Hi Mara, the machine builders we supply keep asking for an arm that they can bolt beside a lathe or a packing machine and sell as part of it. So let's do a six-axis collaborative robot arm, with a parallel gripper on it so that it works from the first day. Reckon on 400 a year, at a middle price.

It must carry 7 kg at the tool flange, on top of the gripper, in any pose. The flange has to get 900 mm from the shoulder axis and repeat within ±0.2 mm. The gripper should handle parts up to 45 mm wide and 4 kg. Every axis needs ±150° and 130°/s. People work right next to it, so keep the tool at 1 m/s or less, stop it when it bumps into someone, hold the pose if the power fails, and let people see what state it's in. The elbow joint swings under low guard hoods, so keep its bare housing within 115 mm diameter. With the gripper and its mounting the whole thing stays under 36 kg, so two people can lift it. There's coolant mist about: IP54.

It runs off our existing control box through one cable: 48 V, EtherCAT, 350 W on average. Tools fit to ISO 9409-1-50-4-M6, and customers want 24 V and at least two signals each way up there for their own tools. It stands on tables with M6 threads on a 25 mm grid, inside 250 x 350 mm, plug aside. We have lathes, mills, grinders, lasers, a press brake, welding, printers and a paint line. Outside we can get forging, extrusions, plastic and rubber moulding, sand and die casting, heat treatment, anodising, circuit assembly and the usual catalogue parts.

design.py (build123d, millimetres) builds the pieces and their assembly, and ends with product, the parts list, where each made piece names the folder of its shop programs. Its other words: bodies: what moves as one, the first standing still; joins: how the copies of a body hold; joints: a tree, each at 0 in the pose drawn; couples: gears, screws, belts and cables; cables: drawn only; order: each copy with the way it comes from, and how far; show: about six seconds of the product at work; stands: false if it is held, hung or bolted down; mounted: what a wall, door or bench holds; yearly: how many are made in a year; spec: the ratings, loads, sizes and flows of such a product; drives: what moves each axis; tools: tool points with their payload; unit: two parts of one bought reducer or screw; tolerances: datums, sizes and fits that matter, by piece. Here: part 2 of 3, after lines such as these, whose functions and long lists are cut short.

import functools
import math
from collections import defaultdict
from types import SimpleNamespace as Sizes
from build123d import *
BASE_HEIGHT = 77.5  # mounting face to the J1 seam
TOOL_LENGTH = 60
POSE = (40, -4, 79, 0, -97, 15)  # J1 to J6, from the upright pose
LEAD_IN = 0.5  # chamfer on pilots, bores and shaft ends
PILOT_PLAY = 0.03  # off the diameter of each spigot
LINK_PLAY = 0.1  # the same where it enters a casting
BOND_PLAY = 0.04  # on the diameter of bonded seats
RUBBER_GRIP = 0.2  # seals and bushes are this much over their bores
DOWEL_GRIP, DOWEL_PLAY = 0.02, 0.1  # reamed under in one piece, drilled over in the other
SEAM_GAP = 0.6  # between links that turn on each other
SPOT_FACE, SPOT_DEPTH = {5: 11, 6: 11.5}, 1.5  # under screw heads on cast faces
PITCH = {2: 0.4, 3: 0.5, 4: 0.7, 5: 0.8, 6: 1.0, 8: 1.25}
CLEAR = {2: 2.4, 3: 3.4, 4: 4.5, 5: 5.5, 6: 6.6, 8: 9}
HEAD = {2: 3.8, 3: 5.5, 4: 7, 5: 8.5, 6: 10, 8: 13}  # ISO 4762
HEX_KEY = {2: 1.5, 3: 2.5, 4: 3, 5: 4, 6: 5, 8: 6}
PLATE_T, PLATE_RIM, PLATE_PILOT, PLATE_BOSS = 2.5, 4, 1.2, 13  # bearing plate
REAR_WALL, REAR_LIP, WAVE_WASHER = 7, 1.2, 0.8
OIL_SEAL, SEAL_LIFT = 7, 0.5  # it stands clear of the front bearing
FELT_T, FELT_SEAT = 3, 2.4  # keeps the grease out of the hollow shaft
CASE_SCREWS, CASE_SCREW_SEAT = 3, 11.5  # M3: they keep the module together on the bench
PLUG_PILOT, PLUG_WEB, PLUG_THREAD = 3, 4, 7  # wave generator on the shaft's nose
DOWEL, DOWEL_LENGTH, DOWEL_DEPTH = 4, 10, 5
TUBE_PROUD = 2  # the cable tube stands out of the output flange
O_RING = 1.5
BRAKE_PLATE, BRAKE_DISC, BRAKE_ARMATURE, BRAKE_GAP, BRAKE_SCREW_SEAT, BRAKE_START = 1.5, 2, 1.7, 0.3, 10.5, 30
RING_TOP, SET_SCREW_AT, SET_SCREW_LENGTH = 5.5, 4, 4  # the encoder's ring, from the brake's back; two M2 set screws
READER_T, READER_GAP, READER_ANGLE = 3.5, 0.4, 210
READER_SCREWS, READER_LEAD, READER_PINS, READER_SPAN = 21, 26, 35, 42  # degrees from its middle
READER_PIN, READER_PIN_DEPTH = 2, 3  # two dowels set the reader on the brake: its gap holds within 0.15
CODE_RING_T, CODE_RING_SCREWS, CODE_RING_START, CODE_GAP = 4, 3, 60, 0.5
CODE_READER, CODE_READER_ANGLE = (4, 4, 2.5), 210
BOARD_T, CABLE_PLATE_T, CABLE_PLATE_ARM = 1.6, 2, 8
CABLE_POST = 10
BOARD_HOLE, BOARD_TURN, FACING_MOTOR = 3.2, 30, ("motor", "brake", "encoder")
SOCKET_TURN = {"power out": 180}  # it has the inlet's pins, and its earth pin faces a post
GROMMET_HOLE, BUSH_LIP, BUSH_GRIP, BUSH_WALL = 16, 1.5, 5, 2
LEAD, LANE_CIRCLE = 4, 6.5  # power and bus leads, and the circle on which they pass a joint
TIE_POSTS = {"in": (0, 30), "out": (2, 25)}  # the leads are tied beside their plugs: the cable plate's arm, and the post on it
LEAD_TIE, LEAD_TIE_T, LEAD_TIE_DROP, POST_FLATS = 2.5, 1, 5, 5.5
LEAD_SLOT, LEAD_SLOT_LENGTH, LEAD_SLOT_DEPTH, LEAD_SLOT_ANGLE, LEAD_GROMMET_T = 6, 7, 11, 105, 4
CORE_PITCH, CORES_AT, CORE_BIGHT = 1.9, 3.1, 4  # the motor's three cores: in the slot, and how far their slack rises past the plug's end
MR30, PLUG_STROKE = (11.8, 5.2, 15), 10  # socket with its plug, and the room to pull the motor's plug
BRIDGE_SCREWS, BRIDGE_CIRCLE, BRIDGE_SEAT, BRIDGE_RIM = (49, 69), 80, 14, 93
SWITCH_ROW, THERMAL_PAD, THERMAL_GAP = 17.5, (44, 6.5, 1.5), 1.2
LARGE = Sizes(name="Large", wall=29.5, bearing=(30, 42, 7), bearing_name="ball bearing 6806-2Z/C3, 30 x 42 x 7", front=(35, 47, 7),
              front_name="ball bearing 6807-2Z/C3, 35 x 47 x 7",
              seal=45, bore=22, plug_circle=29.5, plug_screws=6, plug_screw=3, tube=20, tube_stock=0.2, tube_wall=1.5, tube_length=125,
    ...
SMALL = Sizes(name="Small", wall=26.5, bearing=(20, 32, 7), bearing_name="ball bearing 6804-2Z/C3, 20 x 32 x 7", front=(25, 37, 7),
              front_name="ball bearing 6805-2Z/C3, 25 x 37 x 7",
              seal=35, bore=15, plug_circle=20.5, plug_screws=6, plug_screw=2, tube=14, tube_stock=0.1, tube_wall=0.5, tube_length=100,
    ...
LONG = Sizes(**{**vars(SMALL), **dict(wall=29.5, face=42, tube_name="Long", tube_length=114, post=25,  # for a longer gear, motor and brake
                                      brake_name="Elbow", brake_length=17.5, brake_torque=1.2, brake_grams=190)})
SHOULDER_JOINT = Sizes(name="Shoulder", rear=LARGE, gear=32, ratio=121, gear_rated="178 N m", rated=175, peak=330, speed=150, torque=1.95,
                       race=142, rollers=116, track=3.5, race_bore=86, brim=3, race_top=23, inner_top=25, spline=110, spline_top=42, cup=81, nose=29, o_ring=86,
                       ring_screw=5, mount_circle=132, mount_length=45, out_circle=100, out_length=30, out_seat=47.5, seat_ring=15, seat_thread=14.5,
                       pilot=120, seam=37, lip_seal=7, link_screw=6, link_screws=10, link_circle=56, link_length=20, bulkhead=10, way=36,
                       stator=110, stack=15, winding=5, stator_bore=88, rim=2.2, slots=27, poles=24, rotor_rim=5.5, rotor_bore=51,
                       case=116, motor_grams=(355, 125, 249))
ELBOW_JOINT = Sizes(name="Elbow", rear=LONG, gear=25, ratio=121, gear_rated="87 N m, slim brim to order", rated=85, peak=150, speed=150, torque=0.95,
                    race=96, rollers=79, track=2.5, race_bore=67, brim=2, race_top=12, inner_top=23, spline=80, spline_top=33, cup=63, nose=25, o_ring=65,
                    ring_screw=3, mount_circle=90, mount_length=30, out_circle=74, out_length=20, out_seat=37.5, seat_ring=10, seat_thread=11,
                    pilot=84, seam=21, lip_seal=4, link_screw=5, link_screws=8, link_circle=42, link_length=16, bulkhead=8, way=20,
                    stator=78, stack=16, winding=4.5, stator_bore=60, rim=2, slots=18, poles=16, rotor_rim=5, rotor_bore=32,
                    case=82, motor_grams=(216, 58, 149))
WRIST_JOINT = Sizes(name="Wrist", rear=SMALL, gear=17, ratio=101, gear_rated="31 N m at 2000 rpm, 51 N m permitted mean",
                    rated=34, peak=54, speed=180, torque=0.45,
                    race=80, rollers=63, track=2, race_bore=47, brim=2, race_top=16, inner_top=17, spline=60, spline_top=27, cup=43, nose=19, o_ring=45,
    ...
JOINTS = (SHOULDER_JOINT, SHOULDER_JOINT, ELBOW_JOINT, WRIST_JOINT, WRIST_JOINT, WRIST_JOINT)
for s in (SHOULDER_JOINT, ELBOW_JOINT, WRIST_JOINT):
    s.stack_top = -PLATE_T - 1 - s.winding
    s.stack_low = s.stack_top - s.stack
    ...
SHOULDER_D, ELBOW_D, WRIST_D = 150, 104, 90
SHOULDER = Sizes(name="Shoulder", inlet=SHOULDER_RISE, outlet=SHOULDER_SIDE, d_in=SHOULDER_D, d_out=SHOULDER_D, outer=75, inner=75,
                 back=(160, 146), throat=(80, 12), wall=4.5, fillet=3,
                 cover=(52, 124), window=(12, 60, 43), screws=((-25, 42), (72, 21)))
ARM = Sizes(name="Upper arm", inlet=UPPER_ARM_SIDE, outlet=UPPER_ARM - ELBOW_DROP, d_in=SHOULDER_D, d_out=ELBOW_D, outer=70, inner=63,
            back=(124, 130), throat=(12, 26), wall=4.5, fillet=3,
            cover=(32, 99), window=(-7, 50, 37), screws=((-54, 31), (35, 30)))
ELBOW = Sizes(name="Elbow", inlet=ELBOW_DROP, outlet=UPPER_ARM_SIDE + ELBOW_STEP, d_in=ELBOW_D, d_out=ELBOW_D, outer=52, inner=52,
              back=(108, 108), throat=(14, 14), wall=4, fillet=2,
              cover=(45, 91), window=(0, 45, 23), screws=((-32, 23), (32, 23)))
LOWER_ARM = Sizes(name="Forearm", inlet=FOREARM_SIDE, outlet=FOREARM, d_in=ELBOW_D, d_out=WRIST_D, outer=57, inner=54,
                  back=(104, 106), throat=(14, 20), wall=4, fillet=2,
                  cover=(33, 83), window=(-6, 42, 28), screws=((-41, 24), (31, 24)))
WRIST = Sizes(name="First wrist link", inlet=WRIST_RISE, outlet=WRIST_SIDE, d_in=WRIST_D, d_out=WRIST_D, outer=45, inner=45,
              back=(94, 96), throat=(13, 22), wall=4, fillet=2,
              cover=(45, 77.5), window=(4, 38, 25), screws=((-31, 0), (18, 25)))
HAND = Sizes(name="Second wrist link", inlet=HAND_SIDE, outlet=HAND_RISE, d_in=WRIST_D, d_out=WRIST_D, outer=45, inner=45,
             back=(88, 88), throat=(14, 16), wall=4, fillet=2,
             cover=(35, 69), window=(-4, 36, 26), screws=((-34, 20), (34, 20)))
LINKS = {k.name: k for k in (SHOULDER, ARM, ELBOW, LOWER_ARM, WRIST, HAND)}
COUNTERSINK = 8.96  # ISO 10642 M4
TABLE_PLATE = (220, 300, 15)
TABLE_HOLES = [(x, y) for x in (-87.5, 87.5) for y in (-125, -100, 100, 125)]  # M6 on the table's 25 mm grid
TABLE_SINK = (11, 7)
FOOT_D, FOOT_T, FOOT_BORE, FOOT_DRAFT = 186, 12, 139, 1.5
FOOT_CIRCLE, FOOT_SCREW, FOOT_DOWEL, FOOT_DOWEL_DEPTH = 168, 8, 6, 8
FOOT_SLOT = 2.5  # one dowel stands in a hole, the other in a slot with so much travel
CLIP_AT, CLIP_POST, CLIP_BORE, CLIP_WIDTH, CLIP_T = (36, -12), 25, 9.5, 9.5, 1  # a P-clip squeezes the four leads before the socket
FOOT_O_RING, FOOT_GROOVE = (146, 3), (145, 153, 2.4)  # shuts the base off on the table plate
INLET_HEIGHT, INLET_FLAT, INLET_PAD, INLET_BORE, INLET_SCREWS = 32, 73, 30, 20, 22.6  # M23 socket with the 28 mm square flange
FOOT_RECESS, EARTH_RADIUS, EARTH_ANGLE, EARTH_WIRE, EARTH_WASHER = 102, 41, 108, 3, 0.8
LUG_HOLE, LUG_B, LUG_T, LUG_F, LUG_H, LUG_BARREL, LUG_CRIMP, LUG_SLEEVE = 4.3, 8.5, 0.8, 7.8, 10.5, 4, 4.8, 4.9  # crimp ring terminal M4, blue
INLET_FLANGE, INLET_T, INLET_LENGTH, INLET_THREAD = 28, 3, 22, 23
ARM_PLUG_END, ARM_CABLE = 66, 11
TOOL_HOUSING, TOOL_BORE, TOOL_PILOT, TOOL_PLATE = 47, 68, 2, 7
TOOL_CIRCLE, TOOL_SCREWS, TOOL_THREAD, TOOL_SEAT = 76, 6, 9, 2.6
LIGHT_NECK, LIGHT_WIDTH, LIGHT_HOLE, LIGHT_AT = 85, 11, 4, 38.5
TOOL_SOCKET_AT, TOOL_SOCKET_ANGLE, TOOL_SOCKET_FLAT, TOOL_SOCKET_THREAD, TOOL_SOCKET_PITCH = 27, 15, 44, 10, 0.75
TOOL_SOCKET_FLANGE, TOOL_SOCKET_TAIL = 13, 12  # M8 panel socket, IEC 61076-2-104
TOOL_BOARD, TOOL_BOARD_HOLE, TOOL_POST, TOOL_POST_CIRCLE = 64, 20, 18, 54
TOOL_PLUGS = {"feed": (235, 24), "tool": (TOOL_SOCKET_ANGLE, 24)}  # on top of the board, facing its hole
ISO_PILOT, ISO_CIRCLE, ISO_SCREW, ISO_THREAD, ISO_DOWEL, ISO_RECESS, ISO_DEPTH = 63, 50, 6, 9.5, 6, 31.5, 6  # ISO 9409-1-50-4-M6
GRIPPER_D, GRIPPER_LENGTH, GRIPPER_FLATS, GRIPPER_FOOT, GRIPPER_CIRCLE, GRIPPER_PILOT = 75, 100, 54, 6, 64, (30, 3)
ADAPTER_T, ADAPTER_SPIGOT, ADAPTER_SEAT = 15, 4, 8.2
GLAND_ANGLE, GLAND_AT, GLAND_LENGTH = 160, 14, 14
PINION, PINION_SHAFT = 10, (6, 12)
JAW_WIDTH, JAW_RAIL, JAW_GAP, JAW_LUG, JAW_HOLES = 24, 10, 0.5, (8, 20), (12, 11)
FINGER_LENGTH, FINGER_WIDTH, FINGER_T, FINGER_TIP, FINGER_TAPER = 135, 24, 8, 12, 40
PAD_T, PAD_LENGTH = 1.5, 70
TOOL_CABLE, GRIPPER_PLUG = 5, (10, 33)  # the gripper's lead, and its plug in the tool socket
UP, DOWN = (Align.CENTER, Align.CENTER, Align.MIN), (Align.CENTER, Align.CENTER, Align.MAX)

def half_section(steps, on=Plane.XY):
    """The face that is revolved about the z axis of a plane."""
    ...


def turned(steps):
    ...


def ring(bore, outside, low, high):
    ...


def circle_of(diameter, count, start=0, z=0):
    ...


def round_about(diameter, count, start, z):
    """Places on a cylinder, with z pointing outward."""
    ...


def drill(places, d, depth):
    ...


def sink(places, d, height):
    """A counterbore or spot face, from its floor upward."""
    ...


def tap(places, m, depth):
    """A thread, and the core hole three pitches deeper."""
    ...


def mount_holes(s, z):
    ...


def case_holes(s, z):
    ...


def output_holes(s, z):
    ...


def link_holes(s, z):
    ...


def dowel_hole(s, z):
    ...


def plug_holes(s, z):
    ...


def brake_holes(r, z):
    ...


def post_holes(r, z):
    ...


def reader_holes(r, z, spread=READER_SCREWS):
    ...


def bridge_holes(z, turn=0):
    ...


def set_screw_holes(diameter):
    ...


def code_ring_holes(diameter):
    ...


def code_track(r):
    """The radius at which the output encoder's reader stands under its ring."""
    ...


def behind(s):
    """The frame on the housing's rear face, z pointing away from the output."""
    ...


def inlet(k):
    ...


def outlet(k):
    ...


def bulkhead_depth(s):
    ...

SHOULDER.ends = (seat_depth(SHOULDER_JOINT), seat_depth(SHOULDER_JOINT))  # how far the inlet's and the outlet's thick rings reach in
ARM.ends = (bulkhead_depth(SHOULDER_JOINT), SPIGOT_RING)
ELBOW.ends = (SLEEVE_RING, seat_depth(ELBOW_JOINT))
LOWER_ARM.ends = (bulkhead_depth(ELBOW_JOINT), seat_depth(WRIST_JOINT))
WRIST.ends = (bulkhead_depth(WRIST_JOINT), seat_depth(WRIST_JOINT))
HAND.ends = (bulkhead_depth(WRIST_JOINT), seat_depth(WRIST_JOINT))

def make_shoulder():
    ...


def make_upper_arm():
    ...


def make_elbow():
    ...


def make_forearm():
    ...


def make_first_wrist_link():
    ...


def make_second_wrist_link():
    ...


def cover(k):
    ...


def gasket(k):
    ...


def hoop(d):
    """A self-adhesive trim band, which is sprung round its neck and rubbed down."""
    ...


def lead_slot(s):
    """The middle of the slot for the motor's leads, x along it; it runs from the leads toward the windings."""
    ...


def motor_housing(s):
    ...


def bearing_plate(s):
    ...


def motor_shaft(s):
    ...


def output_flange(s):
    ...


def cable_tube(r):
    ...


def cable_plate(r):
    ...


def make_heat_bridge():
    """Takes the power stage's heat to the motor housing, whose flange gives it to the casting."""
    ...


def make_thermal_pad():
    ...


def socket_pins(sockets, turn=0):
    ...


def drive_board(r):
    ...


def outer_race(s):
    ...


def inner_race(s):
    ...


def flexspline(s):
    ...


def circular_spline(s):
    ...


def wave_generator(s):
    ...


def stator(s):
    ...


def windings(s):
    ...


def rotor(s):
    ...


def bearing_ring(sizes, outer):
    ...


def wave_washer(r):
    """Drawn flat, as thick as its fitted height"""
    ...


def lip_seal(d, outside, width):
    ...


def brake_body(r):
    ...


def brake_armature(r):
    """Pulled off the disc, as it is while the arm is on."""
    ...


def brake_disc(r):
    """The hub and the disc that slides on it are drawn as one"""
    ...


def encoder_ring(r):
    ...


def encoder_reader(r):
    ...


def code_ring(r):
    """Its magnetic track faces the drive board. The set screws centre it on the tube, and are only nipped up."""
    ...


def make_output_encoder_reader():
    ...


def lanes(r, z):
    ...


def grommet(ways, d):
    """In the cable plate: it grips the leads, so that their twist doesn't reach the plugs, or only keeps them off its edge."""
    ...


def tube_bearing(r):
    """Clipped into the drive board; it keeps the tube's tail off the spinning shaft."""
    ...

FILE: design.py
def felt_ring(r):
    return turned(ring(r.tube - RUBBER_GRIP, r.felt, 0, FELT_T))


def cable_bush(s, mouth):
    """Lines the cable way on a joint's turning side. The leads turn freely in it; only that of the tool housing grips."""
    hole, tip, inside = s.way, 0.2 - s.bulkhead, s.way - 2 * BUSH_WALL
    return turned([(mouth, BUSH_LIP - BUSH_GRIP), (inside, BUSH_LIP - BUSH_GRIP), (inside, tip), (hole + RUBBER_GRIP, tip, LEAD_IN),
                   (hole + RUBBER_GRIP, 0), (hole + 3, 0), (hole + 3, BUSH_LIP, LEAD_IN), (mouth, BUSH_LIP, 1)])


def beside_post(side):
    """Where a lead lies against a corner of a hexagon post."""
    return Pos(0, side * (POST_FLATS / math.sqrt(3) + LEAD / 2), 0)


def lead_tie(sides):
    with BuildPart() as strap:
        with BuildSketch():
            for grown, mode in ((LEAD_TIE_T, Mode.ADD), (0, Mode.SUBTRACT)):
                RegularPolygon(POST_FLATS / 2 + grown, 6, major_radius=False, rotation=30, mode=mode)
                for side in sides:
                    with Locations(beside_post(side / 2)):
                        SlotCenterToCenter(beside_post(1).position.Y, LEAD + 2 * grown, rotation=90, mode=mode)
        extrude(amount=LEAD_TIE / 2, both=True)
        with Locations((-POST_FLATS / 2, 0, 0)):  # the ratchet head
            Box(3.5, 4.5, 4.5, align=(Align.MAX, Align.CENTER, Align.CENTER))
    return strap.part


CLIP_EYE = Pos(0, CLIP_AT[1], CLIP_T - CLIP_BORE / 2) * Rot(0, 90, 0)


def make_lead_clip():
    with BuildPart() as clip:
        Cylinder(CLIP_WIDTH / 2, 2 * CLIP_T, align=UP)
        Box(CLIP_WIDTH, -CLIP_AT[1], 2 * CLIP_T, align=(Align.CENTER, Align.MAX, Align.MIN))
        with Locations(CLIP_EYE):
            Cylinder(CLIP_BORE / 2 + CLIP_T, CLIP_WIDTH)
            Cylinder(CLIP_BORE / 2, CLIP_WIDTH, mode=Mode.SUBTRACT)
        sink([Pos()], CLEAR[3], 2 * CLIP_T)
    return clip.part


def make_motor_lead_grommet():
    with BuildPart() as bush:
        with BuildSketch():
            SlotCenterToCenter(LEAD_SLOT_LENGTH, LEAD_SLOT + RUBBER_GRIP)
            with Locations((CORES_AT, 0)):
                SlotCenterToCenter(2 * CORE_PITCH, CORE_PITCH, mode=Mode.SUBTRACT)
        extrude(amount=-LEAD_GROMMET_T)
    return bush.part


def o_ring(inside, thickness):
    with BuildPart() as cord:
        Torus((inside + thickness) / 2, thickness / 2)
    return cord.part


def board_plug(length, width, height):
    """A keyed socket with its plug pushed in."""
    with BuildPart() as plug:
        Box(length, width, height * 0.6, align=UP)
        chamfer(plug.edges().filter_by(Axis.Z).group_by(Axis.X)[-1], 1)
        Box(length - 2, width - 1, height, align=UP)
    return plug.part


# ---- Foot
def foot_holes(z):
    return circle_of(FOOT_CIRCLE, 4, 45, z)


def foot_dowels(z):
    return circle_of(FOOT_CIRCLE, 2, 90, z)


INLET = Pos(INLET_FLAT, 0, INLET_HEIGHT) * Rot(0, 90, 0)


def inlet_holes(z):
    return circle_of(INLET_SCREWS * math.sqrt(2), 4, 45, z)


def make_table_plate():
    top = TABLE_PLATE[2]
    with BuildPart() as plate:
        Box(*TABLE_PLATE, align=UP)
        chamfer(plate.edges().group_by(Axis.Z)[-1], LEAD_IN)
        drill([Pos(x, y, top) for x, y in TABLE_HOLES], CLEAR[6], top)
        drill([Pos(x, y, top) for x, y in TABLE_HOLES], *TABLE_SINK)
        drill(foot_holes(top), FOOT_SCREW, top)
        drill(foot_dowels(top), FOOT_DOWEL - DOWEL_GRIP, top)
        revolve(half_section(ring(*FOOT_GROOVE[:2], top - FOOT_GROOVE[2], top)), Axis.Z, mode=Mode.SUBTRACT)
    return plate.part


FOOT_CEILING = BASE_HEIGHT - bulkhead_depth(SHOULDER_JOINT)
EARTH = Rot(0, 0, EARTH_ANGLE) * Pos(EARTH_RADIUS, 0, FOOT_CEILING + SPOT_DEPTH) * Rot(0, 0, -90) * Rot(180, 0, 0)  # the earth screw's seat
CLIP_FOOT = Pos(*CLIP_AT, FOOT_CEILING + SPOT_DEPTH) * Rot(180, 0, 0)


def foot_slot():
    with BuildSketch() as slot:
        with Locations(foot_dowels(0)[0]):
            SlotCenterToCenter(FOOT_SLOT, FOOT_DOWEL + DOWEL_PLAY)
    return slot.sketch


def base_steps():
    s = SHOULDER_JOINT
    recess, seat_at = FOOT_RECESS, FOOT_CEILING + SPOT_DEPTH
    return [(s.way, seat_at), (recess, seat_at), (recess, FOOT_CEILING), (FOOT_BORE - 2 * FOOT_DRAFT, FOOT_CEILING, 4), (FOOT_BORE, 0),
            (FOOT_D, 0, LEAD_IN), (FOOT_D, FOOT_T, 1), (SHOULDER_D, FOOT_T, 1.5),
            (SHOULDER_D, BASE_HEIGHT, LEAD_IN), (s.pilot, BASE_HEIGHT, LEAD_IN), (s.pilot, BASE_HEIGHT - s.mouth), (s.way, BASE_HEIGHT - s.mouth, 1)]


def make_base():
    s = SHOULDER_JOINT
    with BuildPart() as base:
        revolve(half_section(base_steps(), Plane.XY.rotated((0, 0, 70))), Axis.Z)
        drill(link_holes(s, BASE_HEIGHT - s.mouth), CLEAR[s.link_screw], s.bulkhead + 1)
        drill(dowel_hole(s, BASE_HEIGHT - s.mouth), DOWEL + DOWEL_PLAY, s.bulkhead + SPOT_DEPTH + 1)
        drill([EARTH], 4, s.bulkhead)
        drill([CLIP_FOOT], 3, s.bulkhead)
        drill(foot_holes(FOOT_T), CLEAR[FOOT_SCREW], FOOT_T)
        drill(foot_dowels(FOOT_T)[1:], FOOT_DOWEL + DOWEL_PLAY, FOOT_T)
        extrude(foot_slot(), FOOT_T, mode=Mode.SUBTRACT)
        with Locations(INLET):
            Box(INLET_PAD, 2 * INLET_PAD, 5, align=UP, mode=Mode.SUBTRACT)
        drill([INLET], INLET_BORE, 10)
        drill([INLET * at for at in inlet_holes(0)], 3, 10)
    return base.part


def make_base_socket():
    with BuildPart() as socket:
        with BuildSketch():
            RectangleRounded(INLET_FLANGE, INLET_FLANGE, 3)
        extrude(amount=INLET_T)
        revolve(half_section([(0, -12), (INLET_BORE - 0.3, -12, 1), (INLET_BORE - 0.3, 0), (21, 0), (21, 10), (INLET_THREAD, 10, LEAD_IN),
                              (INLET_THREAD, INLET_LENGTH, LEAD_IN), (18, INLET_LENGTH), (18, 10), (0, 10)]), Axis.Z)
        drill(inlet_holes(INLET_T), CLEAR[3], INLET_T)
    return socket.part


LUG_END = Pos(LUG_F + LUG_H, 0, EARTH_WASHER + LUG_BARREL / 2) * Rot(0, 90, 0)


def make_earth_lug():
    with BuildPart() as terminal:
        with BuildSketch():
            Circle(LUG_B / 2)
            with Locations((LUG_F / 2 - 0.1, 0)):
                Rectangle(LUG_F - 0.2, 0.85 * LUG_BARREL)  # the neck, which runs into the barrel
            Circle(LUG_HOLE / 2, mode=Mode.SUBTRACT)
        extrude(amount=LUG_T)
        with BuildSketch(Plane.YZ.offset(LUG_F - 0.8)):
            with Locations((0, LUG_BARREL / 2)):
                Circle(LUG_BARREL / 2)
                Circle(LUG_BARREL / 2 - LUG_T, mode=Mode.SUBTRACT)
        extrude(amount=LUG_CRIMP)
    return terminal.part


def make_earth_lug_sleeve():
    with BuildPart() as sleeve:
        with BuildSketch(Plane.YZ.offset(LUG_F)):
            with Locations((0, LUG_BARREL / 2)):
                Circle(LUG_SLEEVE / 2)
                Circle(LUG_BARREL / 2 + 0.03, mode=Mode.SUBTRACT)
        extrude(amount=LUG_H)
        fillet(sleeve.edges().filter_by(GeomType.CIRCLE).group_by(Axis.X)[-1].sort_by(SortBy.RADIUS)[-1], 0.2)
    return sleeve.part


def make_arm_cable_plug():
    return turned([(0, 10), (17.9, 10), (17.9, INLET_LENGTH), (INLET_THREAD, INLET_LENGTH), (INLET_THREAD, 12), (28, 12, 1), (28, 28, 1), (24, 28),
                   (24, 54), (21, 56), (21, ARM_PLUG_END, 2), (0, ARM_PLUG_END)])


# ---- Tool end
TOOL_SOCKET = round_about(2 * TOOL_SOCKET_FLAT, 1, TOOL_SOCKET_ANGLE, TOOL_SOCKET_AT)[0]


def tool_holes(z):
    return circle_of(TOOL_CIRCLE, TOOL_SCREWS, 0, z)


def tool_posts(z):
    return circle_of(TOOL_POST_CIRCLE, 3, 60, z)


def light_holes():
    return round_about(LIGHT_NECK, TOOL_SCREWS, 180 / TOOL_SCREWS, LIGHT_AT)


def iso_holes(z):
    return circle_of(ISO_CIRCLE, 4, 45, z)


def iso_dowel(z):
    return circle_of(ISO_CIRCLE, 1, 0, z)


def tool_housing_steps():
    s, step = WRIST_JOINT, TOOL_HOUSING - LIGHT_WIDTH
    return [(s.way, s.mouth, LEAD_IN), (s.pilot, s.mouth), (s.pilot, 0, LEAD_IN), (WRIST_D, 0, 0.3), (WRIST_D, step),
            (LIGHT_NECK - 0.1, step), (LIGHT_NECK - 0.1, TOOL_HOUSING, 0.3),
            (TOOL_BORE, TOOL_HOUSING, 0.3), (TOOL_BORE, s.mouth + s.bulkhead), (s.way, s.mouth + s.bulkhead, LEAD_IN)]


def make_tool_housing():
    s = WRIST_JOINT
    with BuildPart() as housing:
        revolve(half_section(tool_housing_steps()), Axis.Z)
        sink(link_holes(s, s.mouth), CLEAR[s.link_screw], s.bulkhead)
        sink(dowel_hole(s, s.mouth), DOWEL + DOWEL_PLAY, s.bulkhead)
        sink(tool_posts(s.mouth), 3, s.bulkhead)
        tap(tool_holes(TOOL_HOUSING), 4, TOOL_THREAD)
        drill(light_holes(), LIGHT_HOLE, 10)
        sink([TOOL_SOCKET], TOOL_SOCKET_FLANGE + 2, 2)
        drill([TOOL_SOCKET], TOOL_SOCKET_THREAD, 12)
    return housing.part


def light_ring_steps():
    return ring(LIGHT_NECK, WRIST_D, 0, LIGHT_WIDTH - 0.3)


def make_light_ring():
    return turned(light_ring_steps())


FLANGE_T = TOOL_LENGTH - TOOL_HOUSING


def tool_flange_steps():
    return [(0, -TOOL_PILOT), (TOOL_BORE - PILOT_PLAY, -TOOL_PILOT, LEAD_IN), (TOOL_BORE - PILOT_PLAY, 0), (WRIST_D, 0, 0.3),
            (WRIST_D, TOOL_PLATE, 1.5), (ISO_PILOT, TOOL_PLATE),
            (ISO_PILOT, FLANGE_T, LEAD_IN), (ISO_RECESS, FLANGE_T, LEAD_IN), (ISO_RECESS, FLANGE_T - ISO_DEPTH), (0, FLANGE_T - ISO_DEPTH)]


def make_tool_flange():
    with BuildPart() as flange:
        revolve(half_section(tool_flange_steps()), Axis.Z)
        drill(tool_holes(TOOL_PLATE), CLEAR[4], TOOL_PLATE)
        sink(tool_holes(TOOL_SEAT), HEAD[4] + 1, TOOL_PLATE)
        tap(iso_holes(FLANGE_T), ISO_SCREW, ISO_THREAD)
        drill(iso_dowel(FLANGE_T), ISO_DOWEL, ISO_DEPTH + 1)
        drill(iso_dowel(FLANGE_T), ISO_DOWEL - 0.2, ISO_DEPTH + 2)
    return flange.part


def make_tool_board():
    with BuildPart() as board:
        revolve(half_section(ring(TOOL_BOARD_HOLE, TOOL_BOARD, 0, BOARD_T)), Axis.Z)
        drill(tool_posts(BOARD_T), BOARD_HOLE, BOARD_T)
        socket_pins(TOOL_PLUGS)
    return board.part


def make_tool_socket():
    with BuildPart() as socket:
        with BuildSketch():
            Circle(TOOL_SOCKET_FLANGE / 2)
            Rectangle(TOOL_SOCKET_FLANGE + 1, TOOL_SOCKET_FLANGE - 1, mode=Mode.INTERSECT)
        extrude(amount=3)
        Cylinder(TOOL_SOCKET_THREAD / 2, TOOL_SOCKET_TAIL, align=DOWN)
        revolve(half_section(ring(5.4, 8, -4, 3)), Axis.Z, mode=Mode.SUBTRACT)
        drill(circle_of(3.4, 8, 0, 3), 0.7, 5)
    return socket.part


def make_gripper_plug():
    d, length = GRIPPER_PLUG
    return turned([(0, 3), (5.5, 3), (5.5, -3.5), (8, -3.5), (8, 3), (d, 3), (d, length, 1), (0, length)])


# ---- Gripper
def gripper_holes(z, start=0):
    return circle_of(GRIPPER_CIRCLE, 4, start, z)


def adapter_steps():
    pilot, depth = GRIPPER_PILOT
    return [(0, -ADAPTER_SPIGOT), (ISO_RECESS - PILOT_PLAY, -ADAPTER_SPIGOT, LEAD_IN), (ISO_RECESS - PILOT_PLAY, 0),
            (GRIPPER_D, 0, 1), (GRIPPER_D, ADAPTER_T, LEAD_IN),
            (pilot, ADAPTER_T, LEAD_IN), (pilot, ADAPTER_T - depth), (0, ADAPTER_T - depth)]


def make_gripper_adapter():
    with BuildPart() as adapter:
        revolve(half_section(adapter_steps()), Axis.Z)
        drill(iso_holes(ADAPTER_T), CLEAR[ISO_SCREW], ADAPTER_T)
        sink(iso_holes(ADAPTER_SEAT), HEAD[ISO_SCREW] + 1, ADAPTER_T)
        drill(iso_dowel(ADAPTER_T), ISO_DOWEL - DOWEL_GRIP, ADAPTER_T)
        drill(gripper_holes(ADAPTER_T), 4, ADAPTER_T)
    return adapter.part


GLAND = round_about(GRIPPER_D - 4, 1, GLAND_ANGLE, GLAND_AT)[0]


def make_gripper_body():
    pilot, depth = GRIPPER_PILOT
    with BuildPart() as body:
        revolve(half_section([(0, 0.5 - depth), (pilot - PILOT_PLAY, 0.5 - depth, LEAD_IN), (pilot - PILOT_PLAY, 0), (GRIPPER_D, 0, LEAD_IN),
                              (GRIPPER_D, GRIPPER_LENGTH, 3), (0, GRIPPER_LENGTH)]), Axis.Z)
        with BuildSketch(Plane.YZ):
            Polygon((GRIPPER_D / 2 + 1, 26), (GRIPPER_D / 2 + 1, GRIPPER_LENGTH), (GRIPPER_FLATS / 2 - 6, GRIPPER_LENGTH),
                    (GRIPPER_FLATS / 2, GRIPPER_LENGTH - 14), (GRIPPER_FLATS / 2, 38), align=None)
            mirror(about=Plane.YZ)
        extrude(amount=GRIPPER_D, both=True, mode=Mode.SUBTRACT)
        with Locations((0, 0, GRIPPER_LENGTH)):
            Box(GRIPPER_D, JAW_WIDTH + 0.2, JAW_RAIL, align=DOWN, mode=Mode.SUBTRACT)
        with Locations((0, 0, GRIPPER_LENGTH - JAW_RAIL)):
            Box(GRIPPER_D, JAW_WIDTH + 6.2, 4.2, align=UP, mode=Mode.SUBTRACT)
        drill([Pos(0, 0, GRIPPER_LENGTH - JAW_RAIL)], *PINION_SHAFT)
        drill(gripper_holes(GRIPPER_FOOT, 45), CLEAR[4], GRIPPER_FOOT)
        with BuildSketch(Plane.XY.offset(GRIPPER_FOOT)):
            with PolarLocations(GRIPPER_CIRCLE / 2 + 5, 4, 45):
                SlotCenterToCenter(10, HEAD[4] + 2)
        extrude(amount=GRIPPER_LENGTH, mode=Mode.SUBTRACT)
        with Locations(GLAND):
            Cylinder(TOOL_CABLE / 2 + 3, GLAND_LENGTH, align=UP)
    return body.part


def make_gripper_pinion():
    d, length = PINION_SHAFT
    return turned([(0, -length), (d - PILOT_PLAY, -length), (d - PILOT_PLAY, 0.1), (PINION, 0.1), (PINION, JAW_RAIL - 1, LEAD_IN), (0, JAW_RAIL - 1)])


def finger_holes(z):
    return [Pos(JAW_HOLES[1], side * JAW_HOLES[0] / 2, z) for side in (-1, 1)]


FINGER_SEAT = Pos(0, 0, 0.5 + JAW_GAP) * Rot(0, -90, 0)  # on a jaw's inner face


def make_gripper_jaw():
    (thick, high), flank = JAW_LUG, PINION / 2 + 0.1
    with BuildPart() as jaw:
        with BuildSketch(Plane.YZ.offset(thick)):  # the rack, beside the other jaw's
            Polygon((flank, 0.1 - JAW_RAIL), (JAW_WIDTH / 2 + 3, 0.1 - JAW_RAIL), (JAW_WIDTH / 2 + 3, 4.1 - JAW_RAIL), (JAW_WIDTH / 2, 4.1 - JAW_RAIL),
                    (JAW_WIDTH / 2, 0.5), (flank, 0.5), align=None)
        extrude(amount=-48)
        with Locations((0, flank, 0.5)):
            Box(thick, JAW_WIDTH / 2 - flank, JAW_GAP, align=Align.MIN)
        with Locations((0, 0, 0.5 + JAW_GAP)):
            Box(thick, JAW_WIDTH, high, align=(Align.MIN, Align.CENTER, Align.MIN))
        drill([FINGER_SEAT * at for at in finger_holes(0)], CLEAR[4], thick)
    return jaw.part


def finger_width(x):
    return FINGER_TIP + (FINGER_WIDTH - FINGER_TIP) * min((FINGER_LENGTH - x) / FINGER_TAPER, 1)


def blade(stations, thickness):
    with BuildPart() as plate:
        with BuildSketch():
            Polygon(*[(x, -finger_width(x) / 2) for x in stations], *[(x, finger_width(x) / 2) for x in stations[::-1]], align=None)
            fillet(vertices(), 2)
        extrude(amount=thickness)
    return plate.part


def make_finger():
    with BuildPart() as finger:
        add(blade((0, FINGER_LENGTH - FINGER_TAPER, FINGER_LENGTH), FINGER_T))
        drill(finger_holes(FINGER_T), 4, FINGER_T)
    return finger.part


def make_finger_pad():
    return blade((FINGER_LENGTH - PAD_LENGTH, FINGER_LENGTH - FINGER_TAPER, FINGER_LENGTH), PAD_T)


# ---- Standard parts
def socket_screw(steps, top, key, depth):
    with BuildPart() as screw:
        revolve(half_section(steps), Axis.Z)
        with BuildSketch(Plane.XY.offset(top)):
            RegularPolygon(key / 2, 6, major_radius=False)
        extrude(amount=-depth, mode=Mode.SUBTRACT)
    return screw.part


def cap_screw(m, length):
    return socket_screw([(0, -length), (m, -length, 0.12 * m), (m, 0), (HEAD[m], 0), (HEAD[m], m, 0.1 * m), (0, m)], m, HEX_KEY[m], 0.55 * m)


def button_screw(length):
    return socket_screw([(0, -length), (3, -length, 0.36), (3, 0), (5.7, 0), (5.7, 0.25), (5.2, 0.66), (4, 1.25), (2.5, 1.65), (0, 1.65)], 1.65, 2, 1)


def countersunk_screw(length):
    return socket_screw([(0, -length), (4, -length, 0.4), (4, 2 - COUNTERSINK / 2), (COUNTERSINK, 0), (0, 0)], 0, 2.5, 1.8)


def set_screw(length):
    return socket_screw([(0, -length), (2, -length, 0.24), (2, 0), (0, 0)], 0, 0.9, 1.5)


def dowel(d, length):
    return turned([(0, 0), (d, 0, d / 10), (d, length, d / 10), (0, length)])


def standoff(length):
    with BuildPart() as post:
        with BuildSketch():
            RegularPolygon(POST_FLATS / 2, 6, major_radius=False, rotation=30)
        extrude(amount=length)
        Cylinder(1.5, 6, align=DOWN)
        drill([Pos(0, 0, length)], 3, 6)
    return post.part


# ---- Pieces that come in several sizes
def make_shoulder_cover():
    return cover(SHOULDER)

def make_upper_arm_cover():
    return cover(ARM)


def make_elbow_cover():
    return cover(ELBOW)


def make_forearm_cover():
    return cover(LOWER_ARM)


def make_first_wrist_link_cover():
    return cover(WRIST)


def make_second_wrist_link_cover():
    return cover(HAND)


def make_shoulder_gasket():
    return gasket(SHOULDER)


def make_upper_arm_gasket():
    return gasket(ARM)


def make_elbow_gasket():
    return gasket(ELBOW)


def make_forearm_gasket():
    return gasket(LOWER_ARM)


def make_first_wrist_link_gasket():
    return gasket(WRIST)


def make_second_wrist_link_gasket():
    return gasket(HAND)


def make_shoulder_hoop():
    return hoop(SHOULDER_D)


def make_elbow_hoop():
    return hoop(ELBOW_D)


def make_wrist_hoop():
    return hoop(WRIST_D)


def make_shoulder_motor_housing():
    return motor_housing(SHOULDER_JOINT)


def make_elbow_motor_housing():
    return motor_housing(ELBOW_JOINT)


def make_wrist_motor_housing():
    return motor_housing(WRIST_JOINT)


def make_shoulder_bearing_plate():
    return bearing_plate(SHOULDER_JOINT)


def make_elbow_bearing_plate():
    return bearing_plate(ELBOW_JOINT)


def make_wrist_bearing_plate():
    return bearing_plate(WRIST_JOINT)


def make_shoulder_motor_shaft():
    return motor_shaft(SHOULDER_JOINT)


def make_elbow_motor_shaft():
    return motor_shaft(ELBOW_JOINT)


def make_wrist_motor_shaft():
    return motor_shaft(WRIST_JOINT)


def make_shoulder_output_flange():
    return output_flange(SHOULDER_JOINT)


def make_elbow_output_flange():
    return output_flange(ELBOW_JOINT)


def make_wrist_output_flange():
    return output_flange(WRIST_JOINT)


def make_large_cable_tube():
    return cable_tube(LARGE)


def make_small_cable_tube():
    return cable_tube(SMALL)


def make_long_cable_tube():
    return cable_tube(LONG)


def make_large_cable_plate():
    return cable_plate(LARGE)


def make_small_cable_plate():
    return cable_plate(SMALL)


def make_large_drive_board():
    return drive_board(LARGE)


def make_small_drive_board():
    return drive_board(SMALL)


# ---- Where the links stand
PLATE_TOP = Pos(0, 0, TABLE_PLATE[2])
TURNS = (90 + POSE[0], 180 + POSE[1], 0, 180 + POSE[2], POSE[3], 180 + POSE[4], POSE[5])  # at each seam, the fixed one below the elbow too
SEAMS, AT = [PLATE_TOP * Pos(0, 0, BASE_HEIGHT)], {}
for k, turn in zip(LINKS.values(), TURNS):
    AT[k.name] = SEAMS[-1] * Rot(0, 0, turn) * Rot(180, 0, 0) * inlet(k).location.inverse()
    SEAMS.append(AT[k.name] * outlet(k).location)
# Each module's fixed side and its output side. J1 hangs in the shoulder with its output on the base.
MODULES = [(AT["Shoulder"] * inlet(SHOULDER).location * Pos(0, 0, -SHOULDER_JOINT.seam), SEAMS[0] * Rot(180, 0, 0) * Pos(0, 0, -SHOULDER_JOINT.seam))]
MODULES += [(SEAMS[n] * Pos(0, 0, -s.seam), SEAMS[n] * Pos(0, 0, -s.seam) * Rot(0, 0, TURNS[n])) for n, s in zip((1, 3, 4, 5, 6), JOINTS[1:])]
CARRIERS = (("shoulder", "base"), ("shoulder", "upper arm"), ("upper arm", "forearm"), ("forearm", "first wrist link"),
            ("first wrist link", "second wrist link"), ("second wrist link", "tool end"))
TOOL_END = SEAMS[6] * Rot(0, 0, TURNS[6])
FLANGE_FACE = TOOL_END * Pos(0, 0, TOOL_LENGTH)
GRIPPER = FLANGE_FACE * Pos(0, 0, ADAPTER_T) * Rot(0, 0, 225)
FLIP = Rot(180, 0, 0)

# ---- Pieces: what each is, and how it is built
PIECES, SHAPES = {}, {}


def made(name, shape, material, finish, **more):
    PIECES[name], SHAPES[name] = {"folder": name.lower().replace(" ", "_"), "material": material, "finish": finish, **more}, shape
    return name


def bought(name, sold_as, shape, *sizes, **more):
    PIECES[name], SHAPES[name] = {"bought": sold_as, **more}, functools.partial(shape, *sizes)
    return name


def tapped(places, m, depth):
    return [{"male": False, "d": m, "pitch": PITCH[m], "from": point(at), "to": point(at * Pos(0, 0, -depth))} for at in places]


def point(at):
    return [round(v, 4) for v in at.position]


def way(at, sign=1):
    return [round(sign * v, 6) for v in at.z_axis.direction]


def screw(m, length):
    return bought(f"Cap screw M{m}x{length}, thread lock", f"ISO4762 M{m}x{length}", cap_screw, m, length)


def pin(d, length):
    return bought(f"Dowel {d}x{length}", f"ISO2338 {d}x{length}", dowel, d, length)


def post(length):
    threads = [{"male": True, "d": 3, "pitch": PITCH[3], "from": [0, 0, -0.75], "to": [0, 0, -6]}, *tapped([Pos(0, 0, length)], 3, 6)]
    return bought(f"Standoff M3x{length}, thread lock", f"male-female hexagon standoff M3 x {length} + 6, 5.5 across flats, brass", standoff, length,
                  material="brass", finish="brass", grams=round(0.22 * length, 1), threads=threads)


PLUGS = {"power": ("MR30 board socket with its plug, 3 poles, keyed, 15 A, 30 A peak", MR30, 2.5),
         "bus": ("JST PHD board socket with its plug, 2 x 4 poles, keyed, 3 A", (9.9, 5, 9), 0.8),
         "motor": ("MR30 board socket with its plug, black, 3 poles, keyed, 15 A, 30 A peak", MR30, 2.5),
         "brake": ("JST GH board socket with its plug, 2 poles, keyed, 1 A", (5.7, 4.2, 7), 0.3),
         "encoder": ("JST GH board socket with its plug, 6 poles, keyed", (10.7, 4.2, 7), 0.5),
         "feed": ("JST PHD side-entry board socket with its plug, 2 x 4 poles, keyed, 3 A", (9.9, 5, 11), 0.9),
         "tool": ("JST PH side-entry board socket with its plug, surface mount, 8 poles, keyed, 2 A", (19.9, 5.5, 10), 1)}
SOCKET_HEEL = 1.5  # of a side-entry socket, behind the middle of its pads


def plug(role):
    sold_as, sizes, grams = PLUGS[role.split()[0]]
    return bought(f"{role.split()[0].capitalize()} lead connector", sold_as, board_plug, *sizes, material="PA6",
                  finish={"power": "yellow plastic", "motor": "black plastic"}.get(role.split()[0], "white plastic"), grams=grams)


WHITE, CAST, BAR = "gloss white paint", "aluminium A356", "aluminium 6061-T6"
made("Table plate", make_table_plate, BAR, "aluminium")
made("Base", make_base, CAST, "#9aa0a6 paint")
made("Shoulder", make_shoulder, CAST, WHITE)
made("Upper arm", make_upper_arm, CAST, WHITE)
made("Elbow", make_elbow, CAST, WHITE)
made("Forearm", make_forearm, CAST, WHITE)
made("First wrist link", make_first_wrist_link, CAST, WHITE)
made("Second wrist link", make_second_wrist_link, CAST, WHITE)
made("Shoulder cover", make_shoulder_cover, "ABS", "gloss white plastic")
made("Upper arm cover", make_upper_arm_cover, "ABS", "gloss white plastic")
made("Elbow cover", make_elbow_cover, "ABS", "gloss white plastic")
made("Forearm cover", make_forearm_cover, "ABS", "gloss white plastic")
made("First wrist link cover", make_first_wrist_link_cover, "ABS", "gloss white plastic")
made("Second wrist link cover", make_second_wrist_link_cover, "ABS", "gloss white plastic")
made("Shoulder gasket", make_shoulder_gasket, "foam", "white rubber")
made("Upper arm gasket", make_upper_arm_gasket, "foam", "white rubber")
made("Elbow gasket", make_elbow_gasket, "foam", "white rubber")
made("Forearm gasket", make_forearm_gasket, "foam", "white rubber")
made("First wrist link gasket", make_first_wrist_link_gasket, "foam", "white rubber")
made("Second wrist link gasket", make_second_wrist_link_gasket, "foam", "white rubber")
made("Shoulder hoop", make_shoulder_hoop, "ABS", "gloss white plastic", flexible=True)
made("Elbow hoop", make_elbow_hoop, "ABS", "gloss white plastic", flexible=True)
made("Wrist hoop", make_wrist_hoop, "ABS", "gloss white plastic", flexible=True)
made("Shoulder motor housing", make_shoulder_motor_housing, BAR, "aluminium")
made("Elbow motor housing", make_elbow_motor_housing, BAR, "aluminium")
made("Wrist motor housing", make_wrist_motor_housing, BAR, "aluminium")
made("Shoulder bearing plate", make_shoulder_bearing_plate, BAR, "aluminium")
made("Elbow bearing plate", make_elbow_bearing_plate, BAR, "aluminium")
made("Wrist bearing plate", make_wrist_bearing_plate, BAR, "aluminium")
made("Shoulder motor shaft", make_shoulder_motor_shaft, "alloy steel 42CrMo4", "ground steel")
made("Elbow motor shaft", make_elbow_motor_shaft, "alloy steel 42CrMo4", "ground steel")
made("Wrist motor shaft", make_wrist_motor_shaft, "alloy steel 42CrMo4", "ground steel")
made("Shoulder output flange", make_shoulder_output_flange, "aluminium 7075-T6", "anodised aluminium")
made("Elbow output flange", make_elbow_output_flange, "aluminium 7075-T6", "anodised aluminium")
made("Wrist output flange", make_wrist_output_flange, "aluminium 7075-T6", "anodised aluminium")
made("Large cable tube", make_large_cable_tube, "phenolic laminate", "brown plastic")
made("Small cable tube", make_small_cable_tube, "stainless steel 304", "stainless steel")
made("Long cable tube", make_long_cable_tube, "stainless steel 304", "stainless steel")
made("Large cable plate", make_large_cable_plate, "aluminium 5052-H32", "aluminium")
made("Small cable plate", make_small_cable_plate, "aluminium 5052-H32", "aluminium")
made("Heat bridge", make_heat_bridge, BAR, "aluminium")
made("Large drive board", make_large_drive_board, "FR4", "green")
made("Small drive board", make_small_drive_board, "FR4", "green")
made("Tool housing", make_tool_housing, BAR, WHITE)
made("Light ring", make_light_ring, "PC", "translucent white plastic")
made("Tool flange", make_tool_flange, "aluminium 7075-T6", "anodised aluminium")
made("Tool board", make_tool_board, "FR4", "green")
made("Gripper adapter", make_gripper_adapter, BAR, "black anodised aluminium")
made("Finger", make_finger, BAR, "aluminium")
made("Finger pad", make_finger_pad, "rubber NBR", "white rubber")
for s in (SHOULDER_JOINT, ELBOW_JOINT, WRIST_JOINT):
    steel = dict(material="alloy steel 42CrMo4", finish="bright steel")
    gear = f"strain wave reducer, hat component set {s.gear}, {s.ratio} to 1, {s.gear_rated}, high-torque series"
    bought(f"{s.name} flexspline", gear, flexspline, s, **steel)
    bought(f"{s.name} circular spline", gear, circular_spline, s, **steel)
    bought(f"{s.name} wave generator", gear, wave_generator, s, **steel)
    rollers = f"crossed roller bearing {s.race_bore} x {s.race} x {s.inner_top - s.brim}, bolted, sealed, for hat gear {s.gear}"
    bought(f"{s.name} output bearing outer ring", rollers, outer_race, s, material="bearing steel 100Cr6", finish="ground steel")
    bought(f"{s.name} output bearing inner ring", rollers, inner_race, s, material="bearing steel 100Cr6", finish="ground steel",
           threads=tapped(output_holes(s, s.inner_top), s.ring_screw, s.ring_screw + 4))
    motor = f"frameless torque motor {s.stator} x {s.stack}, bore {s.rotor_bore}, {s.torque} N m, 48 V, 3100 rpm"
    bought(f"{s.name} stator", motor, stator, s, material="laminated silicon steel", finish="steel", grams=s.motor_grams[0])
    bought(f"{s.name} stator windings", motor, windings, s, material="copper, potted", finish="copper", grams=s.motor_grams[1])
    bought(f"{s.name} rotor", motor, rotor, s, material="steel ring with neodymium magnets", finish="nickel", grams=s.motor_grams[2])
    bought(f"{s.name} O-ring", f"ORING {s.o_ring}x{O_RING}", o_ring, s.o_ring, O_RING, material="rubber NBR")
    bought(f"{s.name} lip seal", f"rotary shaft seal {s.pilot} x {s.seal_bore} x {s.lip_seal}, nbr, moulded to order", lip_seal,
           s.pilot - 2 * LINK_PLAY, s.seal_bore + RUBBER_GRIP,
           s.lip_seal, material="rubber NBR", finish="black rubber")
for r in (LARGE, SMALL):
    for end, sold_as, sizes in (("front", r.front_name, r.front), ("rear", r.bearing_name, r.bearing)):
        for part in ("outer", "inner"):
            bought(f"{r.name} {end} bearing {part} ring", sold_as, bearing_ring, sizes, part == "outer", material="bearing steel 100Cr6", finish="ground steel")
    bought(f"{r.name} wave washer", f"wave spring washer {r.bearing[1] - 4} x {r.bearing[1] - 0.3}, free height 2", wave_washer, r, material="spring steel",
           finish="blackened steel", grams=1, flexible=True)
    bought(f"{r.name} oil seal", f"rotary shaft seal {r.front[0]} x {r.seal} x {OIL_SEAL}, nbr", lip_seal, r.front[0] - 0.1, r.seal + RUBBER_GRIP,
           OIL_SEAL, material="rubber NBR", finish="black rubber")
    bought(f"{r.name} felt ring", f"felt sealing ring {r.tube} x {r.felt} x {FELT_T}", felt_ring, r, material="felt", finish="white")
    bought(f"{r.name} tube bearing", f"slit clip-in plain bearing {r.tube} x {r.board_hole}, for a {BOARD_T} mm sheet", tube_bearing, r,
           material="acetal", finish="black plastic", flexible=True)
    encoder = f"magnetic encoder ring and reader {r.ring}, bore {r.ring_bore}, absolute multi-turn, 16 bit, 3.3 V"
    bought(f"{r.name} encoder ring", encoder, encoder_ring, r, material="stainless steel 430", finish="blackened steel",
           threads=tapped(set_screw_holes(r.ring), 2, (r.ring - r.ring_bore) / 2))
    bought(f"{r.name} encoder reader", encoder, encoder_reader, r, material="zinc die casting", finish="zinc", grams=4)
    bought(f"{r.name} output encoder ring", f"magnetic code ring {r.code_ring} for an absolute encoder, axial, for a {r.tube} mm shaft", code_ring, r,
           material="stainless steel 430", finish="blackened steel", threads=tapped(code_ring_holes(r.code_ring), 2, (r.code_ring - r.tube) / 2))
    bought(f"{r.name} grommet", f"slit strain relief grommet for a {GROMMET_HOLE} mm hole, 2 mm panel, {r.lanes} cables of {LEAD}", grommet,
           lanes(r, 0), LEAD, material="rubber", finish="black rubber")
for r in (LARGE, LONG, SMALL):
    brake = f"spring-applied brake {r.brake_torque} N m, 24 V, bore {r.hub}, {r.brake} x {r.brake_length}, slim type for hollow shafts, with pilot"
    bought(f"{r.brake_name} brake body", brake, brake_body, r, material="mild steel S235", finish="zinc steel", grams=round(0.74 * r.brake_grams),
           threads=tapped(reader_holes(r, r.brake_length), 2, 5))
    bought(f"{r.brake_name} brake armature", brake, brake_armature, r, material="steel C45", finish="blackened steel")
    bought(f"{r.brake_name} brake disc", brake, brake_disc, r, material="steel hub with resin lining", finish="brown", grams=round(0.11 * r.brake_grams))
RUBBER, NYLON = dict(material="rubber", finish="black rubber"), dict(material="PA6", finish="black plastic")
bought("Output encoder reader", "magnetic encoder read head, surface mount, absolute, 16 bit, SPI with checksum, 3.3 V", make_output_encoder_reader,
       material="epoxy", finish="black plastic", grams=0.1)
bought("Motor lead grommet", "slit oval cable grommet 13 x 6, for three cores", make_motor_lead_grommet, **RUBBER)
bought("Open grommet", f"open grommet for a {GROMMET_HOLE} mm hole, 2 mm panel", grommet, [Pos()], GROMMET_HOLE - 2 * BUSH_LIP, **RUBBER)
for s in (SHOULDER_JOINT, WRIST_JOINT):
    bought(f"{s.rear.name} cable bush", f"slit push-in open grommet for a {s.way} mm hole", cable_bush, s, s.way - 2 * BUSH_WALL, **RUBBER)
bought("Tool cable bush", f"slit push-in strain relief grommet for a {WRIST_JOINT.way} mm hole, 1 cable of {LEAD}", cable_bush, WRIST_JOINT, LEAD, **RUBBER)
for name, sides in (("Double lead tie", (-1, 1)), ("Single lead tie", (1,))):
    bought(name, f"cable tie {LEAD_TIE} x 100, nylon, 80 N", lead_tie, sides, grams=0.2, flexible=True, **NYLON)
bought("Lead clip", f"P-clip for a {CLIP_BORE} mm bundle, nylon, M3", make_lead_clip, **NYLON)
bought("Thermal pad", "thermal gap pad {} x {} x {}, 6 W/mK, insulating, soft, self-adhesive".format(*THERMAL_PAD), make_thermal_pad,
       material="silicone", finish="grey rubber")
COVER_SCREW = bought("Button screw M3x8, nylon patch", "ISO7380 M3x8", button_screw, 8, finish="stainless steel")
BOARD_SCREW = bought("Button screw M3x6, thread lock", "ISO7380 M3x6", button_screw, 6)
SLEEVE_SCREW = bought("Countersunk screw M4x12, thread lock", "ISO10642 M4x12", countersunk_screw, 12)
SET_SCREW = bought("Set screw M2x4, thread lock", "ISO4026 M2x4", set_screw, SET_SCREW_LENGTH)
bought("Foot O-ring", "ORING {}x{}".format(*FOOT_O_RING), o_ring, *FOOT_O_RING, material="rubber NBR")
bought("Base socket", "M23 hybrid panel socket, square flange with its gasket, keyed, 4 poles of 48 V 30 A, earth, 4 signal poles and Ethernet",
       make_base_socket, material="brass", finish="nickel", grams=55,
       threads=[{"male": True, "d": INLET_THREAD, "pitch": 1, "from": [0, 0, 10], "to": [0, 0, INLET_LENGTH]}])
bought("Arm cable plug", "M23 hybrid cable plug with locking sleeve, 4 poles of 48 V 30 A, earth, 4 signal poles and Ethernet", make_arm_cable_plug,
       material="brass", finish="nickel", grams=110,
       threads=[{"male": False, "d": INLET_THREAD, "pitch": 1, "from": [0, 0, 12], "to": [0, 0, INLET_LENGTH]}])
bought("Tool socket", "circular connector M8 A, 8 pins, panel, front mount, sealed, 30 V, 1.5 A", make_tool_socket,
       material="brass", finish="black nickel", grams=7,
       threads=[{"male": True, "d": TOOL_SOCKET_THREAD, "pitch": TOOL_SOCKET_PITCH, "from": [0, 0, 0], "to": [0, 0, -TOOL_SOCKET_TAIL]},
                {"male": False, "d": 8, "pitch": 1, "from": [0, 0, 3], "to": [0, 0, -4]}])
bought("Gripper plug", "circular connector M8 A, 8 pins, straight cable plug, sealed, 30 V, 1.5 A", make_gripper_plug,
       material="brass", finish="nickel", grams=10,
       threads=[{"male": True, "d": 8, "pitch": 1, "from": [0, 0, 3], "to": [0, 0, -3.5]}])
LUG = "crimp ring terminal M4, blue, 1.5-2.5 mm2"
bought("Earth lug", LUG, make_earth_lug, material="copper, tinned", finish="tin", grams=0.74)
bought("Earth lug sleeve", LUG, make_earth_lug_sleeve, material="pvc", finish="blue plastic", grams=0.09)
bought("Earth washer", "ISO7089 M4", turned, ring(4.3, 9, 0, EARTH_WASHER))
HAND_UNIT = "electric rack and pinion parallel gripper, self-locking servo motor with encoder, 24 V, 50 mm stroke, 130 N"
bought("Gripper body", HAND_UNIT, make_gripper_body, material=BAR, finish="#26262a paint", grams=850)
bought("Gripper pinion", HAND_UNIT, make_gripper_pinion, material="steel C45", finish="blackened steel", grams=8)
for name in ("Gripper first jaw", "Gripper second jaw"):
    bought(name, HAND_UNIT, make_gripper_jaw, material="steel C45", finish="blackened steel", grams=75)
# ---- Copies, in the order in which they go together
PLACES, BODIES, JOINS, ORDER, DRIVES, COUPLES = defaultdict(list), defaultdict(list, base=[]), [], [], [], []


def place(piece, body, *places):
    names = [f"{piece}-{len(PLACES[piece]) + n + 1}" for n in range(len(places))]
    PLACES[piece] += places
    BODIES[body] += names
    return names


def put(steps, names, at, sign=1, travel=60, join=None):
    """The copies come along the z axis of a place; join: (copy, how) for the first of them."""
    steps.append({"put": names, "from": way(at, sign), "travel": travel})
    if join:
        JOINS.append([names[0], *join])
    return names[0]


def fit(steps, piece, body, at, sign=1, travel=60, join=None):
    return put(steps, place(piece, body, at), at, sign, travel, join)


def fasten(steps, piece, body, frame, holes, travel=45):
    put(steps, place(piece, body, *[frame * at for at in holes]), frame * holes[0], 1, travel)


def group(name, within):
    within.append({"group": name, "steps": []})
    return within[-1]["steps"]


def socket_place(s, role):
    """Power and bus stand on the drive board's back; motor, brake and encoder on the side that faces them."""
    angle, radius = s.rear.sockets[role]
    at = behind(s) * Rot(0, 0, angle) * Pos(radius, 0, s.rear.post)
    if role in FACING_MOTOR:
        return at * Rot(0, 0, 90) * FLIP
    return at * Pos(0, 0, BOARD_T) * Rot(0, 0, 90 + SOCKET_TURN.get(role, 0))


def plate_top(n):
    return MODULES[n][0] * behind(JOINTS[n]) * Pos(0, 0, JOINTS[n].rear.post + BOARD_T + CABLE_POST + CABLE_PLATE_T)


def lead_ties(n):
    """J3 to J6 hold the leads that come from the joint before; J6 also the one that leaves for its coil."""
    return ["in"] * (n > 1) + ["out"] * (n == 5)


def lead_tie_place(n, role):
    arm, length = TIE_POSTS[role]
    return plate_top(n) * post_holes(JOINTS[n].rear, length - LEAD_TIE_DROP)[arm]


def build_module(n):
    s, r, axis = JOINTS[n], JOINTS[n].rear, f"J{n + 1}"
    (at, out), (fixed, moving), spins = MODULES[n], CARRIERS[n], f"{axis} rotor"
    rear = at * behind(s)
    front_seat, rear_seat = at * Pos(0, 0, -PLATE_T), at * Pos(0, 0, s.back + REAR_LIP + WAVE_WASHER)

    steps = group(f"{axis} rotor", ORDER)
    shaft = fit(steps, f"{s.name} motor shaft", spins, at)
    magnets = fit(steps, f"{s.name} rotor", spins, at * Pos(0, 0, s.stack_low), -1, join=(shaft, "glue"))
    outer_rings = {}
    for end, seat_at, sign in (("front", front_seat, 1), ("rear", rear_seat, -1)):
        outer_rings[end], = place(f"{r.name} {end} bearing outer ring", fixed, seat_at)
        inner_ring = place(f"{r.name} {end} bearing inner ring", spins, seat_at)
        put(steps, inner_ring + [outer_rings[end]], at, sign, join=(shaft, "press"))  # a light press, with retaining compound

    steps = group(f"{axis} bearing plate", ORDER)
    plate = fit(steps, f"{s.name} bearing plate", fixed, at)
    fit(steps, f"{r.name} oil seal", fixed, front_seat * Pos(0, 0, r.front[2] + SEAL_LIFT + OIL_SEAL) * FLIP, join=(plate, "press"))

    steps = group(f"{axis} output", ORDER)
    flange = fit(steps, f"{s.name} output flange", moving, out)
    fit(steps, f"{r.tube_name} cable tube", moving, out * Pos(0, 0, s.face + TUBE_PROUD), 1, 140, join=(flange, "glue"))
    fit(steps, pin(DOWEL, DOWEL_LENGTH), moving, out * dowel_hole(s, s.face - DOWEL_DEPTH)[0], join=(flange, "press"))

    steps = group(f"{axis} drive", ORDER)
    board = fit(steps, f"{r.name} drive board", fixed, rear * Pos(0, 0, r.post) * Rot(0, 0, -BOARD_TURN))
    board_top = rear * Pos(0, 0, r.post + BOARD_T)
    fit(steps, "Output encoder reader", fixed, board_top * Rot(0, 0, CODE_READER_ANGLE) * Pos(code_track(r), 0, 0), travel=20, join=(board, "solder"))
    for role in r.sockets:
        fit(steps, plug(role), fixed, at * socket_place(s, role), travel=20, join=(board, "solder"))
    fit(steps, f"{r.name} tube bearing", fixed, rear * Pos(0, 0, r.post), travel=20, join=(board, "snap"))

    steps = group(f"{axis} module", ORDER)
    housing = fit(steps, f"{s.name} motor housing", fixed, at)
    stack = put(steps, [name for piece in ("stator", "stator windings") for name in place(f"{s.name} {piece}", fixed, at * Pos(0, 0, s.stack_low))],
                at, join=(housing, "glue"))
    fit(steps, "Motor lead grommet", fixed, at * lead_slot(s), travel=20, join=(housing, "press"))
    fit(steps, f"{r.name} wave washer", fixed, at * Pos(0, 0, s.back + REAR_LIP))
    put(steps, [f"@{axis} rotor"], at, 1, 80)
    put(steps, [f"@{axis} bearing plate"], at)
    JOINS.append([outer_rings["front"], plate, "glue"])
    hat = fit(steps, f"{s.name} flexspline", fixed, at)  # its brim lies on flange sealant
    put(steps, place(f"{s.name} output bearing outer ring", fixed, at) + place(f"{s.name} output bearing inner ring", moving, out), at)
    fasten(steps, screw(3, 20), fixed, at, case_holes(s, CASE_SCREW_SEAT))
    spline = fit(steps, f"{s.name} circular spline", moving, out)
    fit(steps, f"{r.name} felt ring", spins, at * Pos(0, 0, s.nose - FELT_SEAT))
    generator = fit(steps, f"{s.name} wave generator", spins, at)  # last of the gear, from the toothed end
    fasten(steps, screw(r.plug_screw, 10), spins, at, plug_holes(s, s.nose + PLUG_WEB))
    fit(steps, f"{s.name} O-ring", moving, out * Pos(0, 0, s.spline_top - 0.4 * O_RING))
    put(steps, [f"@{axis} output"], at, 1, 140)
    fasten(steps, screw(s.ring_screw, s.out_length), moving, out, output_holes(s, s.out_seat))
    brake = [place(f"{r.brake_name} brake {part}", body, rear)[0] for part, body in (("disc", spins), ("body", fixed), ("armature", fixed))]
    put(steps, brake, rear)
    fasten(steps, screw(3, 16), fixed, rear, brake_holes(r, BRAKE_SCREW_SEAT))
    coil = rear * Pos(0, 0, r.brake_length)
    for hole in reader_holes(r, -READER_PIN_DEPTH, READER_PINS):
        fit(steps, pin(READER_PIN, 2 * READER_PIN_DEPTH), fixed, coil * hole, travel=20, join=(brake[1], "press"))
    put(steps, place(f"{r.name} encoder ring", spins, coil) + place(f"{r.name} encoder reader", fixed, coil), rear)
    for hole in set_screw_holes(r.ring_bore - BOND_PLAY + 2 * SET_SCREW_LENGTH):
        fasten(steps, SET_SCREW, spins, coil, [hole], 10)
    fasten(steps, screw(2, 6), fixed, coil, reader_holes(r, READER_T - 1.5))
    fasten(steps, post(r.post), fixed, rear, post_holes(r, 0))
    if r is LARGE:
        under = rear * Rot(0, 0, -BOARD_TURN)
        bridge = fit(steps, "Heat bridge", fixed, under)  # its foot stands on thermal paste
        fasten(steps, screw(3, 20), fixed, under, bridge_holes(BRIDGE_SEAT))
        fit(steps, "Thermal pad", fixed, under * Pos(0, SWITCH_ROW, r.post - THERMAL_GAP), join=(bridge, "glue"))
    put(steps, [f"@{axis} drive"], rear)  # the motor is plugged in before the board is lowered
    fasten(steps, post(CABLE_POST), fixed, rear, post_holes(r, r.post + BOARD_T))
    code = board_top * Pos(0, 0, CODE_READER[2] + CODE_GAP)
    fit(steps, f"{r.name} output encoder ring", moving, code, travel=20)  # it lies on a feeler gauge until its screws are tight
    for hole in code_ring_holes(r.tube + 2 * SET_SCREW_LENGTH):
        fasten(steps, SET_SCREW, moving, code, [hole], 10)
    last, tie_posts = plate_top(n) * Pos(0, 0, -CABLE_PLATE_T), dict(TIE_POSTS[role] for role in lead_ties(n))
    star = fit(steps, f"{r.name} cable plate", fixed, last)
    holders = [fit(steps, post(tie_posts[arm]) if arm in tie_posts else BOARD_SCREW, fixed, plate_top(n) * hole, travel=45)
               for arm, hole in enumerate(post_holes(r, 0))]
    fit(steps, "Open grommet" if "out" in lead_ties(n) else f"{r.name} grommet", fixed, last, join=(star, "snap"))
    for role in lead_ties(n):
        strap = place("Double lead tie" if role == "in" else "Single lead tie", fixed, lead_tie_place(n, role))
        steps.append({"put": strap, "in_place": "tied"})  # drawn tight once the leads are plugged in
        JOINS.append([strap[0], holders[TIE_POSTS[role][0]], "tie"])

    DRIVES.append({"joint": axis, "by": [stack, magnets], "rated": s.rated, "peak": s.peak, "speed": s.speed, "brake": True})
    COUPLES.append({"follows": f"{axis} rotor", "drive": axis, "ratio": s.ratio, "between": [generator, spline if n else hat], "unit": True})


def mount_module(steps, n, link):
    s, at, body = JOINTS[n], MODULES[n][0], CARRIERS[n][0]
    put(steps, [f"@J{n + 1} module"], at, 1, 140)
    fasten(steps, screw(s.ring_screw, s.mount_length), body, at, mount_holes(s, s.race_top), 75)
    fit(steps, f"{s.name} lip seal", body, at * Pos(0, 0, s.seam - SEAM_GAP - s.lip_seal), join=(link, "press"))


def bush_place(n):
    s, on_casting = JOINTS[n], 0 < n < 5
    return MODULES[n][1] * Pos(0, 0, s.face + s.bulkhead + SPOT_DEPTH * on_casting)


def screw_to_output(steps, n, piece, travel=140):
    """The screws that hold a piece on an output flange, and the bush in its cable way."""
    s, body, out = JOINTS[n], CARRIERS[n][1], MODULES[n][1]
    fasten(steps, screw(s.link_screw, s.link_length), body, out, link_holes(s, s.face + s.bulkhead), travel)
    fit(steps, f"{'Tool' if n == 5 else s.rear.name} cable bush", body, bush_place(n), 1, travel, join=(f"{piece}-1", "press"))


BODY_OF = {name: "upper arm" if name == "Elbow" else name.lower() for name in LINKS}
for n in range(6):
    build_module(n)
steps = group("Shoulder", ORDER)
mount_module(steps, 0, fit(steps, "Shoulder", "shoulder", AT["Shoulder"]))
fit(steps, "Base", "base", PLATE_TOP, -1)
screw_to_output(steps, 0, "Base", 80)
